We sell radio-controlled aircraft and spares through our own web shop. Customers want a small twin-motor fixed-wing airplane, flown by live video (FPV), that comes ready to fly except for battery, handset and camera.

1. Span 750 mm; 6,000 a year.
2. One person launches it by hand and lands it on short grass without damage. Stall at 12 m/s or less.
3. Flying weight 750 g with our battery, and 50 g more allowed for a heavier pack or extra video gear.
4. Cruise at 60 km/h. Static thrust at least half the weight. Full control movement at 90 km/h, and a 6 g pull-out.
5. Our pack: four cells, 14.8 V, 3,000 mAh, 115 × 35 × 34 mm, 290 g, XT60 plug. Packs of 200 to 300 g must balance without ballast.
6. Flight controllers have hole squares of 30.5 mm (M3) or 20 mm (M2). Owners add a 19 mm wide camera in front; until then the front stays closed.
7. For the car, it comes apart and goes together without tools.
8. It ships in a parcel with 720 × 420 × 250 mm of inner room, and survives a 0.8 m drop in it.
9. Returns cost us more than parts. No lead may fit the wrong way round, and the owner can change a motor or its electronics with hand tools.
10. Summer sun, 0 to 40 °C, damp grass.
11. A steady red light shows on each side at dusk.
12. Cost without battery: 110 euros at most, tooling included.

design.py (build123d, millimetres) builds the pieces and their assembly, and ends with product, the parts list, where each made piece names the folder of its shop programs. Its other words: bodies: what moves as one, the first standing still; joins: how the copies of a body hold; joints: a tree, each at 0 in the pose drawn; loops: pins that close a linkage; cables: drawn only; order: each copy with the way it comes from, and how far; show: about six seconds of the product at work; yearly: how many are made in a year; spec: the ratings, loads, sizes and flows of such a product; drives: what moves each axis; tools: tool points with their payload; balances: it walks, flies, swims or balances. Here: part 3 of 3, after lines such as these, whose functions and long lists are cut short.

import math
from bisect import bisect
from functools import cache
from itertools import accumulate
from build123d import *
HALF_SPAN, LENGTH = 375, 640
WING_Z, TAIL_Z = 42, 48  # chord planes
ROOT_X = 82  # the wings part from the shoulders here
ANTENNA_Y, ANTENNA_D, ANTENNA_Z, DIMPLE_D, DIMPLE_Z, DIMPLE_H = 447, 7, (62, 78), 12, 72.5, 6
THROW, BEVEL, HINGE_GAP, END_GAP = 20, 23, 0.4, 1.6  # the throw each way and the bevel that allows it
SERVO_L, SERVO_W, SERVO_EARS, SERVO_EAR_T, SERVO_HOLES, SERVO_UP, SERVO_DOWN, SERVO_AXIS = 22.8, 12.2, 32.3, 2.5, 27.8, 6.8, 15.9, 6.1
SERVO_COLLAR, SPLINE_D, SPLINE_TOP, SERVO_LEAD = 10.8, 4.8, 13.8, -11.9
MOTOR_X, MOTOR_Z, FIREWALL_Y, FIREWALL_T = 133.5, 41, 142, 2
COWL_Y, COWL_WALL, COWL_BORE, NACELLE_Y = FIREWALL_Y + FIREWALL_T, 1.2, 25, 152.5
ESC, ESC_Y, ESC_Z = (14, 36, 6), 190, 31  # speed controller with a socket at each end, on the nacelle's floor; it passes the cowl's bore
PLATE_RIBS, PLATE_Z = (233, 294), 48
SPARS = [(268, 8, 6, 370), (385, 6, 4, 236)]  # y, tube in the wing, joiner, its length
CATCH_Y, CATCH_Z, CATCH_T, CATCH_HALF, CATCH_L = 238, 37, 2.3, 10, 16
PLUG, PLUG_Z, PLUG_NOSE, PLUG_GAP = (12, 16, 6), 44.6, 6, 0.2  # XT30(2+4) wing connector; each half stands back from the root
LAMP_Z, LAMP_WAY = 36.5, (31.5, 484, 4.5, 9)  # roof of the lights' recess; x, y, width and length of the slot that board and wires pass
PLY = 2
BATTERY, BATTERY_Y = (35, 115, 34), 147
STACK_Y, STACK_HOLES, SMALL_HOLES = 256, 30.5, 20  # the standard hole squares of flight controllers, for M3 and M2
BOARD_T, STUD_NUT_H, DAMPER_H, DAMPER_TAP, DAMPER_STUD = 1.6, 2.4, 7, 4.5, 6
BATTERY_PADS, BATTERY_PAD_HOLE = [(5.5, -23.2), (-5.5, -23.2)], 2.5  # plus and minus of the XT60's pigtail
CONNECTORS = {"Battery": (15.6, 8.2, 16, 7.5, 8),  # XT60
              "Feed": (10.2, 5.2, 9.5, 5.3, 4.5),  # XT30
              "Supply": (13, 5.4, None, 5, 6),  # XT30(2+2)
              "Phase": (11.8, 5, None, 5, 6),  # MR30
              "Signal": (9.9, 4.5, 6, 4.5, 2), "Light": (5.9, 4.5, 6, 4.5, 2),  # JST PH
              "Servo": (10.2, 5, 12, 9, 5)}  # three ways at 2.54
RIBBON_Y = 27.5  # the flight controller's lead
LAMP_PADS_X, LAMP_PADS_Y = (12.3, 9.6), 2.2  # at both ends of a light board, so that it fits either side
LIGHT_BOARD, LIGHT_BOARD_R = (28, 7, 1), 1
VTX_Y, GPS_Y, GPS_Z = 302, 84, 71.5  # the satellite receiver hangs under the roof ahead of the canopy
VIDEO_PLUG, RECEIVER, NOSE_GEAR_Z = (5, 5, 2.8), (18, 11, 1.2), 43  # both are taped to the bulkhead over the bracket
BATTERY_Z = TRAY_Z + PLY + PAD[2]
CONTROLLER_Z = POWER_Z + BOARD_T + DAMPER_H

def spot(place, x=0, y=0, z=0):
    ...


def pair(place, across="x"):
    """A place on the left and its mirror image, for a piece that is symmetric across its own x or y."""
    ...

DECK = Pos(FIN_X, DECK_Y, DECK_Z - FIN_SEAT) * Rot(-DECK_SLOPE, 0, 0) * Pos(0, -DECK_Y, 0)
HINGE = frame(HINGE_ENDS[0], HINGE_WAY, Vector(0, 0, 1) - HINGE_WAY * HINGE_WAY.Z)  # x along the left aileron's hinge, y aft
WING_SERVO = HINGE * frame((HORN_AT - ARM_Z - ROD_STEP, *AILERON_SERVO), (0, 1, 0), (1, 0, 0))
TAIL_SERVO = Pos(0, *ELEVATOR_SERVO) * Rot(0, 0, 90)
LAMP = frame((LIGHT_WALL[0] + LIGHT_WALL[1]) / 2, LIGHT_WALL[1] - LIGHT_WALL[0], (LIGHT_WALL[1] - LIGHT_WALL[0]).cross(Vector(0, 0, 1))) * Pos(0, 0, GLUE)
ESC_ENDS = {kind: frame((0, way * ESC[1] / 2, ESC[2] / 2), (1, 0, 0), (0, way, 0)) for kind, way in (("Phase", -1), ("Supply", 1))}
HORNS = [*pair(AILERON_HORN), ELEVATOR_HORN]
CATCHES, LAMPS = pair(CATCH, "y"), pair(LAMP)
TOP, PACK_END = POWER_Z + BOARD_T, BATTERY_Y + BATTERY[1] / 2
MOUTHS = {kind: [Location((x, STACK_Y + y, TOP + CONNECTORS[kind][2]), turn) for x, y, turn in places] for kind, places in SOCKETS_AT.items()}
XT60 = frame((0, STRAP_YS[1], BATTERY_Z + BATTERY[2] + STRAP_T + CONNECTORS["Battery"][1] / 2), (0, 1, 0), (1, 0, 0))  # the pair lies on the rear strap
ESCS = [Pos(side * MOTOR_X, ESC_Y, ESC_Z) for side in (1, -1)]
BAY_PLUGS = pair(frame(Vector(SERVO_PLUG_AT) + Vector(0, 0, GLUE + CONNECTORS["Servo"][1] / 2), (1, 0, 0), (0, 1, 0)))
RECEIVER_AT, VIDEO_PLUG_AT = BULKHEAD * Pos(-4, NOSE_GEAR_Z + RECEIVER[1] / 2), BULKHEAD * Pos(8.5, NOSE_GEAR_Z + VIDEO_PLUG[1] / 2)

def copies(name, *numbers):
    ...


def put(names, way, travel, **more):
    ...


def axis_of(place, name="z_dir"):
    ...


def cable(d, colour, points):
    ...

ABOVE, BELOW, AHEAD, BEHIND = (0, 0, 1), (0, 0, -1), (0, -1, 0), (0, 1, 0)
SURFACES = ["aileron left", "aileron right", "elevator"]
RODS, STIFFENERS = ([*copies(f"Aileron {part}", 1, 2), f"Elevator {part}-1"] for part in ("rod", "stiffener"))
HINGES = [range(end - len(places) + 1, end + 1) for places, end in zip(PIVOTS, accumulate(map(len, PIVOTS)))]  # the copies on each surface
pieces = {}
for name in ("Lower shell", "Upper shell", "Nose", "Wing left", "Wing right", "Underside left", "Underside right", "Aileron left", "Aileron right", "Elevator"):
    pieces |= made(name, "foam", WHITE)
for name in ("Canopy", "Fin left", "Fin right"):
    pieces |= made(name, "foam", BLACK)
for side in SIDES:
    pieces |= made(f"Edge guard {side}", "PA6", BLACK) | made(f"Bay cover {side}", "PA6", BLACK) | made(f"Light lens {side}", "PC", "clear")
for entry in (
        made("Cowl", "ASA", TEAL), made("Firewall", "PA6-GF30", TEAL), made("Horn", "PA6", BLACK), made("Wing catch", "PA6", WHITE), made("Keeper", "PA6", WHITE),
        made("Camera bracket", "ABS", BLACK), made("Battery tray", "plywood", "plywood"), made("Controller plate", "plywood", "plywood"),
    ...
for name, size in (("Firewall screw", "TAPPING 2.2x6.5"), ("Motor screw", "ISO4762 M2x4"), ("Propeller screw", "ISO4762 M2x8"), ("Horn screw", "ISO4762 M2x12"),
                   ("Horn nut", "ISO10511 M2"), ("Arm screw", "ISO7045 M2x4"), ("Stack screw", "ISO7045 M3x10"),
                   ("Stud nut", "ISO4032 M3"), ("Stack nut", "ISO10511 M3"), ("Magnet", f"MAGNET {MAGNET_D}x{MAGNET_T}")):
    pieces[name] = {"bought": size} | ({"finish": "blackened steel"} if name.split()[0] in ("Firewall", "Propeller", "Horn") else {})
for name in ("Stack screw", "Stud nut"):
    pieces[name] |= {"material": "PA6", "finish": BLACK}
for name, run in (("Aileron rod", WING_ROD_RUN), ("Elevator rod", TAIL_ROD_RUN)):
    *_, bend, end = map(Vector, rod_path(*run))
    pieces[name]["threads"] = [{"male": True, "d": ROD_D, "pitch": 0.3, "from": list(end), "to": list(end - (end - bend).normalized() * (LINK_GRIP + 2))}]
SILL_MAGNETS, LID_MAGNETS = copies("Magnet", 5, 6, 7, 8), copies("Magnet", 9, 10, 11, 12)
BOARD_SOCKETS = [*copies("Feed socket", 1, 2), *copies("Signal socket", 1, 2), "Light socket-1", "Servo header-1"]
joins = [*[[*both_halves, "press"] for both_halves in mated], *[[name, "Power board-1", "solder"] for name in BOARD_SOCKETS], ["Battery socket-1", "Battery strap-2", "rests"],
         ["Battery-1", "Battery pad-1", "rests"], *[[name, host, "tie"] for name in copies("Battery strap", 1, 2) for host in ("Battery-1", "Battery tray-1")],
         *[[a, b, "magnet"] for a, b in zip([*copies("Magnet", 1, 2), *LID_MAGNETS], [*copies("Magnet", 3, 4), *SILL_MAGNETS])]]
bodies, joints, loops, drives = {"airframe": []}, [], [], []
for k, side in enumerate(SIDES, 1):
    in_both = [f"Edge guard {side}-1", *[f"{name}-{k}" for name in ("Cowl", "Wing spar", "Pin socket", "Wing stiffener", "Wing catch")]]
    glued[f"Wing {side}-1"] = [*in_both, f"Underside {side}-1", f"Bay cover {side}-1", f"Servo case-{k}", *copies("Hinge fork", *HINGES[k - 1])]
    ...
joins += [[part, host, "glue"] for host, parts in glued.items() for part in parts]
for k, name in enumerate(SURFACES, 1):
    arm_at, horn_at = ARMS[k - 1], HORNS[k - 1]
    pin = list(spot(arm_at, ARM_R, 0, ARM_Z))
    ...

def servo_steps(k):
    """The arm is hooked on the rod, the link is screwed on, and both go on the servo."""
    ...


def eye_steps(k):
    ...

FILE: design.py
def surface_steps(k):
    """The horn is threaded on the stiffener, both are glued into the surface, and then the hinges."""
    name, horn_at = SURFACES[k - 1], HORNS[k - 1]
    leaves = [put([f"Hinge fork-{n}", f"Hinge eye-{n}"], [-v for v in axis_of(horn_at, "y_dir")], 14) for n in HINGES[k - 1]]
    return [{"group": f"horn {k}", "steps": [{"put": [f"Horn-{k}"]}, put(STIFFENERS[k - 1], axis_of(horn_at, "x_dir"), 120)]},
            {"group": name, "steps": [{"put": [f"{name.capitalize()}-1"]}, put(f"@horn {k}", axis_of(horn_at), 12), *leaves]}]


def wing_steps(k, side):
    """The wing's harness, soldered beforehand, is laid in between the shells. The speed controller is plugged to it and to the motor outside the cowl."""
    four = range(4 * k - 3, 4 * k + 1)
    return [*servo_steps(k), *surface_steps(k),
            {"group": f"drive {side}", "steps": [{"put": [f"Firewall-{k}"]},
                                                 put([f"Motor base-{k}", f"Motor stator-{k}", f"Motor bell-{k}", *copies("Motor bearing", 2 * k - 1, 2 * k)], AHEAD, 10),
                                                 put(copies("Motor screw", *four), BEHIND, 10)]},
            {"group": f"controller {side}", "steps": [{"put": [f"Speed controller-{k}"]}, put(f"Supply plug-{k}", BEHIND, 8), put(f"Phase plug-{k}", AHEAD, 8)]},
            {"group": f"catch {side}", "steps": [{"put": [f"Wing catch-{k}"]}, put(f"Wing plug-{k}", ABOVE, 10)]},
            {"group": f"wing {side}", "steps": [
                {"put": [f"Underside {side}-1"]}, put([f"{name}-{k}" for name in ("Wing spar", "Pin socket", "Wing stiffener", "Servo socket")], ABOVE, 15),
                put(f"@catch {side}", ABOVE, 15), put(f"Wing {side}-1", ABOVE, 25), put(f"@aileron {side}", axis_of(HORNS[k - 1], "y_dir"), 50),
                put(f"@servo {k}", [-v for v in axis_of(pair(HINGE)[k - 1])], 25), *eye_steps(k), {"put": [f"Servo plug-{k}"], "path": [[0, 10, 0], [0, 0, 25]]},
                put(f"Bay cover {side}-1", ABOVE, 10), put(f"Edge guard {side}-1", AHEAD, 35), put(f"Cowl-{k}", AHEAD, 65),
                {"put": [f"@controller {side}"], "path": [[0, 0, MOTOR_Z - ESC_Z - ESC[2] / 2], [0, -75, 0]]},
                put(f"@drive {side}", AHEAD, 10), put(copies("Firewall screw", *four), AHEAD, 25)]}]


# The fuselage's leads are soldered to wing sockets and light boards on the bench, laid into the lower shell, and plugged into the power board last.
# The straps are threaded through the tray before it is glued in; they lie open until the pack is on it.
order = [{"put": ["Lower shell-1"]},
         {"group": "plate", "steps": [{"put": ["Controller plate-1"]}, put(copies("Stack screw", 1, 2, 3, 4), BELOW, 15), put(copies("Stud nut", 1, 2, 3, 4), ABOVE, 12),
                                      put("Video transmitter-1", ABOVE, 10)]},
         {"group": "tray", "steps": [{"put": ["Battery tray-1"]}, put("Battery pad-1", ABOVE, 35), {"put": copies("Battery strap", 1, 2), "in_place": "threaded"}]},
         put("@tray", ABOVE, 35), put("@plate", ABOVE, 15), put(copies("Keeper", 1, 2), ABOVE, 15), put(copies("Wing socket", 1, 2), ABOVE, 15),
         *[put(f"Light board-{k}", axis_of(place), 25) for k, place in enumerate(LAMPS, 1)], put("Light lens left-1", BELOW, 20), put("Light lens right-1", BELOW, 20),
         *surface_steps(3), *servo_steps(3),
         {"group": "upper shell", "steps": [{"put": ["Upper shell-1"]}, put("Satellite receiver-1", BELOW, 70), put(["Video antenna-1", *SILL_MAGNETS], ABOVE, 20),
                                            put("@elevator", BEHIND, 40), put("@servo 3", ABOVE, 35), *eye_steps(3)]},
         put("@upper shell", ABOVE, 30), put(["Fin left-1", "Fin right-1"], axis_of(DECK), 15),
         put([*copies("Magnet", 3, 4), "Camera bracket-1", "Radio receiver-1", "Video plug-1"], AHEAD, 10),
         *wing_steps(1, "left"), *wing_steps(2, "right"),
         {"group": "power board", "steps": [{"put": ["Power board-1"]}, put(BOARD_SOCKETS, ABOVE, 10)]},
         {"put": ["@power board"], "path": [[0, 0, 8], [0, -18, 0], [0, 0, 60]]}, put(copies("Stack damper", 1, 2, 3, 4), ABOVE, 60),
         put("Flight controller-1", ABOVE, 55), put(copies("Stack nut", 1, 2, 3, 4), ABOVE, 55),
         put([*copies("Feed plug", 1, 2), *copies("Signal plug", 1, 2)], ABOVE, 55),
         {"put": ["Light plug-1", "Servo plug-3"], "path": [[0, 0, 20], [0, -25, 0], [0, 0, 40]]},
         put(["Wing joiner-1", "Wing pin-1"], (1, 0, 0), 300), put("@wing left", (1, 0, 0), 130), put("@wing right", (-1, 0, 0), 130),
         {"put": ["Battery-1"], "path": [[0, 0, 1], [0, 20, 0], [0, 0, 70]]},
         {"group": "battery plug", "steps": [{"put": ["Battery socket-1"]}, put("Battery plug-1", axis_of(XT60), 10)]}, put("@battery plug", ABOVE, 40),
         {"group": "nose", "steps": [{"put": ["Nose-1"]}, put(copies("Magnet", 1, 2), BEHIND, 15)]},
         {"group": "canopy", "steps": [{"put": ["Canopy-1"]}, put(LID_MAGNETS, BELOW, 10)]},
         put("@nose", AHEAD, 30), put("@canopy", ABOVE, 50),
         put(["Propeller left-1", "Propeller right-1"], AHEAD, 10), put(copies("Propeller screw", 1, 2, 3, 4), AHEAD, 12)]

# Rails: 14.8 V (16.8 full), 32 A at peak, from the battery through the XT60 plug and the power board's shunt straight to the speed controllers, as on all such
#        airplanes: a fuse that opened there would stop one motor in flight. The flight controller reads the shunt, and throttles back to 20 A in all after 10 s.
#        14.8 V, 0.4 A, behind a 1 A fuse, to the flight controller, whose own converter gives 5 V to the receivers and the video.
#        5 V, 3 A, from the power board's converter (3 A fuse at its input) to the servos, each behind a resettable fuse of 1.1 A, and the lights, behind one of 0.2 A.
#        A flight pack has no protection board: the speed controllers cut off at low voltage, and it is charged outside, by its balance lead.
# Motors: three phases each from the speed controller in its nacelle. With the firewall off, both come out through the cowl on the slack of their leads, and unplug.
# The wings' leads are mirror images, but speed controllers and servo plugs are not: each core keeps its pin on both sides.
#        The right speed controller is set to run in reverse.
# Wing connector: two power pins from the feed plug; ground, throttle, servo signal and 5 V from the signal plug.
# Servos: outputs 3 and 4 through the wing connectors, output 5 from the power board's header. Satellite and radio receivers: a serial port each.
# Video plug: the overlay input; transmitter: its output. Outputs, current signal and the controller's supply share its ribbon to the power board.
# There is no stop button: the radio disarms the motors, and the battery plug is the hard stop.
PORT_Y, PORT_Z, PLUG_IN, PLUG_OUT = STACK_Y + 17.7, CONTROLLER_Z + BOARD_T + 1.5, ROOT_X - PLUG_GAP - PLUG[0], ROOT_X + PLUG_GAP + PLUG[0]
SERVO_CORES = [(-1, "orange"), (0, "red"), (1, "brown")]  # signal, 5 V and ground, on pins 1 to 3 of every servo plug
VTX_Z, OVER_PIN = PLATE_Z + PLY + 1.7, (SPARS[1][0], 50)


def tail_of(kind, place, x=0, more=0):
    """Where a lead leaves a plug."""
    return spot(place, x, 0, CONNECTORS[kind][4] + more)


def bend(centre, start, axis, degrees):
    """The points of a lead's bend about a centre."""
    centre = Vector(centre)
    return [centre + (Vector(start) - centre).rotate(Axis((0, 0, 0), axis), degrees * k / 4) for k in range(5)]


def arch(start, radius=6.6):
    """A lead rises from its plug on the power board, and turns down again beside it."""
    out = Vector(0.9, 0.4, 0).normalized()
    return bend(start + out * radius, start, Vector(ABOVE).cross(out), 180)


cables = []
for (pad_x, pad_y), pin, colour in zip(BATTERY_PADS, (3.6, -3.6), ("red", "black")):
    (_, y, z), pad_y, end, radius = XT60.position, STACK_Y + pad_y, CONNECTORS["Battery"][2], 14.2 - pin
    corner = lambda side: bend((side * end, y + 14.2, z), (side * end, y + pin, z), ABOVE, side * 90)
    turn = [point + Vector(0, 0, up) for point, up in zip(bend((end, PACK_END, 42), (end - radius, PACK_END, 42), ABOVE, -180), (0, 0, 1, 3.5, 8))]
    cables += [cable(3.4, colour, [*turn, *corner(1)[::-1], tail_of("Battery", XT60, pin)]),
               cable(3.4, colour, [*corner(-1), (-end - radius + 5, y + 28 - pin, z), *bend((pad_x, pad_y - 10.5, TOP), (pad_x, pad_y, TOP), (1, 0, 0), 90)[::-1][1:]])]
for side in (1, -1):
    route = lambda d, colour, points: cables.append(cable(d, colour, [(side * x, y, z) for x, y, z in points]))
    supply, phase = (ESCS[0] * ESC_ENDS[kind] for kind in ("Supply", "Phase"))
    for at, pin, colour in ((2.5, -5, "red"), (-2.5, -0.5, "black")):
        route(2.2, colour, [*arch(tail_of("Feed", MOUTHS["Feed"][0], at)), (37.5, CATCH_Y + pin + 12, 56), (43, CATCH_Y + pin + 3, 48), (53, CATCH_Y + pin, PLUG_Z + 0.6),
                            (PLUG_IN, CATCH_Y + pin, PLUG_Z)])
    route(2, "white", [*arch(tail_of("Signal", MOUTHS["Signal"][0])), (38, 262, 52), (44, CATCH_Y + 10, 47), (54, CATCH_Y + 4.8, PLUG_Z + 0.7), (PLUG_IN, CATCH_Y + 4.5, PLUG_Z)])
    # round a loop that lets the speed controller out through the cowl
    for d, colour, pin, up, fan in ((2.2, "red", -5, -2.3, -4), (2.2, "black", -0.5, 0, 0.5), (1.2, "white", 3, 1.8, 4)):
        loop = [(117, 244, 46), (137, 254, 46), (157, 253, 44), (165, 244, 44), (159, 234, 43), (145, 232, 42)]
        route(d, colour, [(PLUG_OUT, CATCH_Y + pin, PLUG_Z), (101, CATCH_Y + pin + 0.4, PLUG_Z), *[(x, y, z + up) for x, y, z in loop],
                          (MOTOR_X + side * fan + 2, 224, 37 + up / 2), tail_of("Supply", supply, side * fan)])
    for fan, x, z in ((-3.5, -0.65, -8.2), (3.5, 0.65, -8.2), (0, 0, -9.3)):
        loop = [(162, 35.3), (160, 39), (162, 42.5), (168, 43.5), (186, 43), (190.5, 45), (192, 48.5), (190.5, 52), (186, 54), (170, 53), (157, 49), (151.5, 41)]
        route(1.2, "black", [tail_of("Phase", phase, fan), *[(MOTOR_X + fan, y, high) for y, high in loop], (MOTOR_X + (fan + x) / 2, 149, MOTOR_Z + z + 2.5),
                             (MOTOR_X + x, COWL_Y, MOTOR_Z + z), (MOTOR_X + x, FIREWALL_Y - 3.6, MOTOR_Z + z)])
    for up, colour in SERVO_CORES:
        feed = [(PLUG_OUT, CATCH_Y + 5.3, PLUG_Z), (104, CATCH_Y + 7, 45), (114, 256, 49), (117, SPARS[0][0], 50), (122, 276, 47), (131, 276, 42)]
        end = spot(BAY_PLUGS[0], side * 2.5 * up, 0, -CONNECTORS["Servo"][2])
        route(1, colour, [*[(x, y, z + up) for x, y, z in feed], *bend(end - Vector(6, 0, 0), end, ABOVE, -90)[::-2]])
        lead = [(145, 330, 43), (148, 350, 43), (155, 359.5, 42.5), *[spot(WING_SERVO, SERVO_AXIS + out, 0, SERVO_LEAD - back) for out, back in ((8.5, 4), (5, 0.6), (0, 0))]]
        route(1, colour, [tail_of("Servo", BAY_PLUGS[0], side * 2.5 * up), tail_of("Servo", BAY_PLUGS[0], side * 1.5 * up, 10), *[(x, y, z + up) for x, y, z in lead]])
    for pin, lane, pad, colour in zip((-1, 1), (20, 18.5), LAMP_PADS_X, ("red", "black")):
        (x, y, z), end = tail_of("Light", MOUTHS["Light"][0], pin), spot(LAMP, -pad, LAMP_PADS_Y, LIGHT_BOARD[2])
        back = [(lane, *OVER_PIN), (lane + 2, 440, 48), (lane + 5, end.Y - 10, 46), (LAMP_WAY[0] - 1, end.Y - 1, 43), (LAMP_WAY[0], end.Y, LAMP_Z + 1), end]
        cables.append(cable(0.8, colour, [(x, y, z), (x + side / 2, y + 4, z + 4), (x + 1.5 * side, VTX_Y + 4, z - 1), *[(side * x, y, z) for x, y, z in back]]))
for out, colour in SERVO_CORES:
    (x, y, z), lane = tail_of("Servo", MOUTHS["Servo"][0], 2.5 * out), 12 + out
    cables.append(cable(1, colour, [(x, y, z), (x, y + 4, z + 4.5), (lane + 3, VTX_Y, z - 1), (lane, 330, 60), (lane, *OVER_PIN), (lane, 440, 47), (lane, 480, 44.5), (lane, 517, WING_Z),
                                    (10 + out / 2, 522.5 + out, WING_Z), (4 - out / 2, 523 + out, WING_Z), (0.3 - out, 519, WING_Z), spot(TAIL_SERVO, SERVO_AXIS, out, SERVO_LEAD)]))
# under the tray, through the bulkhead's notch and the bracket's window
to_nose = [(10, 227.5, 49), (6, 231, 36), (3, 231, 23), (1.2, 224, 17.7), *[(1.2, y, 17.5) for y in range(215, 60, -25)], (1.2, 58, 18.3), (1.2, 52, 19.3), (1.2, 49, 25), (1.5, 46.5, 31.5), (3, 42, 35)]
cables += [
    cable(1.6, "yellow", [(8, STACK_Y - 17.7, PORT_Z), (10.5, STACK_Y - 21, PORT_Z), (12.5, 229, 59), *to_nose, (6.5, 41.5, 39.5), spot(VIDEO_PLUG_AT, 0, -VIDEO_PLUG[1] / 2, 1.4)]),
    cable(1.2, "green", [(-15, STACK_Y - 6, PORT_Z + 1.5), (-15, STACK_Y - 9, PORT_Z + 6), (-15, STACK_Y - 18, PORT_Z + 7), (-15, 229.5, 62), *[(-x, y, z) for x, y, z in to_nose],
                         (-4, 42, 40), spot(RECEIVER_AT, 0, -RECEIVER[1] / 2, RECEIVER[2])]),
    cable(1.6, "white", [(0, STACK_Y + RIBBON_Y, TOP), (0, STACK_Y + RIBBON_Y, TOP + 6), (0, STACK_Y + RIBBON_Y - 4, PORT_Z - 0.3), (0, PORT_Y, PORT_Z)]),
    cable(1.4, "black", [(-17.5, STACK_Y, PORT_Z), (-26, STACK_Y - 0.3, PORT_Z), (-31, STACK_Y - 4, 59), (-31.5, 238, 50), (-37, 200, 48), (-36, 150, 50), (-31, 112, 56),
                         (-20, GPS_Y + 11, GPS_Z - 7), (-7, GPS_Y + 6, GPS_Z - 6.4)]),
    cable(1.6, "yellow", [(-8.5, PORT_Y, PORT_Z), (-9, PORT_Y + 9, PORT_Z - 1), (-9.5, VTX_Y - 13.5, VTX_Z + 6), (-10, VTX_Y - 11.5, VTX_Z)]),
    cable(1.4, "black", [(0, VTX_Y + 11.5, VTX_Z), (0, VTX_Y + 20, VTX_Z + 2), (0, *OVER_PIN), (0, 430, 53), (0, ANTENNA_Y - 4, 55), (0, ANTENNA_Y - 0.5, 58.5),
                         (0, ANTENNA_Y, ANTENNA_Z[0])])]

spin = lambda turns: {"propeller left": 360 * turns, "propeller right": -360 * turns}
product = {
    "name": "Twin-motor FPV airplane, 750 mm span", "yearly": 6000, "balances": True,
    "pieces": pieces, "bodies": bodies, "joins": joins, "joints": joints, "loops": loops, "drives": drives, "cables": cables, "order": order,
    "tools": [{"on": "Battery tray-1", "at": [0, BATTERY_Y, BATTERY_Z], "payload_kg": 0.05}],  # a heavier pack than the one drawn, or more video gear
    "show": [{"move": spin(2), "seconds": 1, "steady": True},
             {"move": spin(5) | {"elevator": THROW}, "seconds": 1, "steady": True},
             {"move": spin(8) | {"elevator": 0, "aileron left": THROW, "aileron right": -THROW}, "seconds": 1, "steady": True},
             {"move": spin(11) | {"aileron left": -THROW, "aileron right": THROW}, "seconds": 1, "steady": True},
             {"move": spin(14) | {"elevator": -THROW, "aileron left": 0, "aileron right": 0}, "seconds": 1, "steady": True},
             {"move": spin(16) | {"elevator": 0}, "seconds": 1, "steady": True}],
    "spec": {"size": [2 * HALF_SPAN, LENGTH, None], "grams": 750, "volts": 14.8},
}
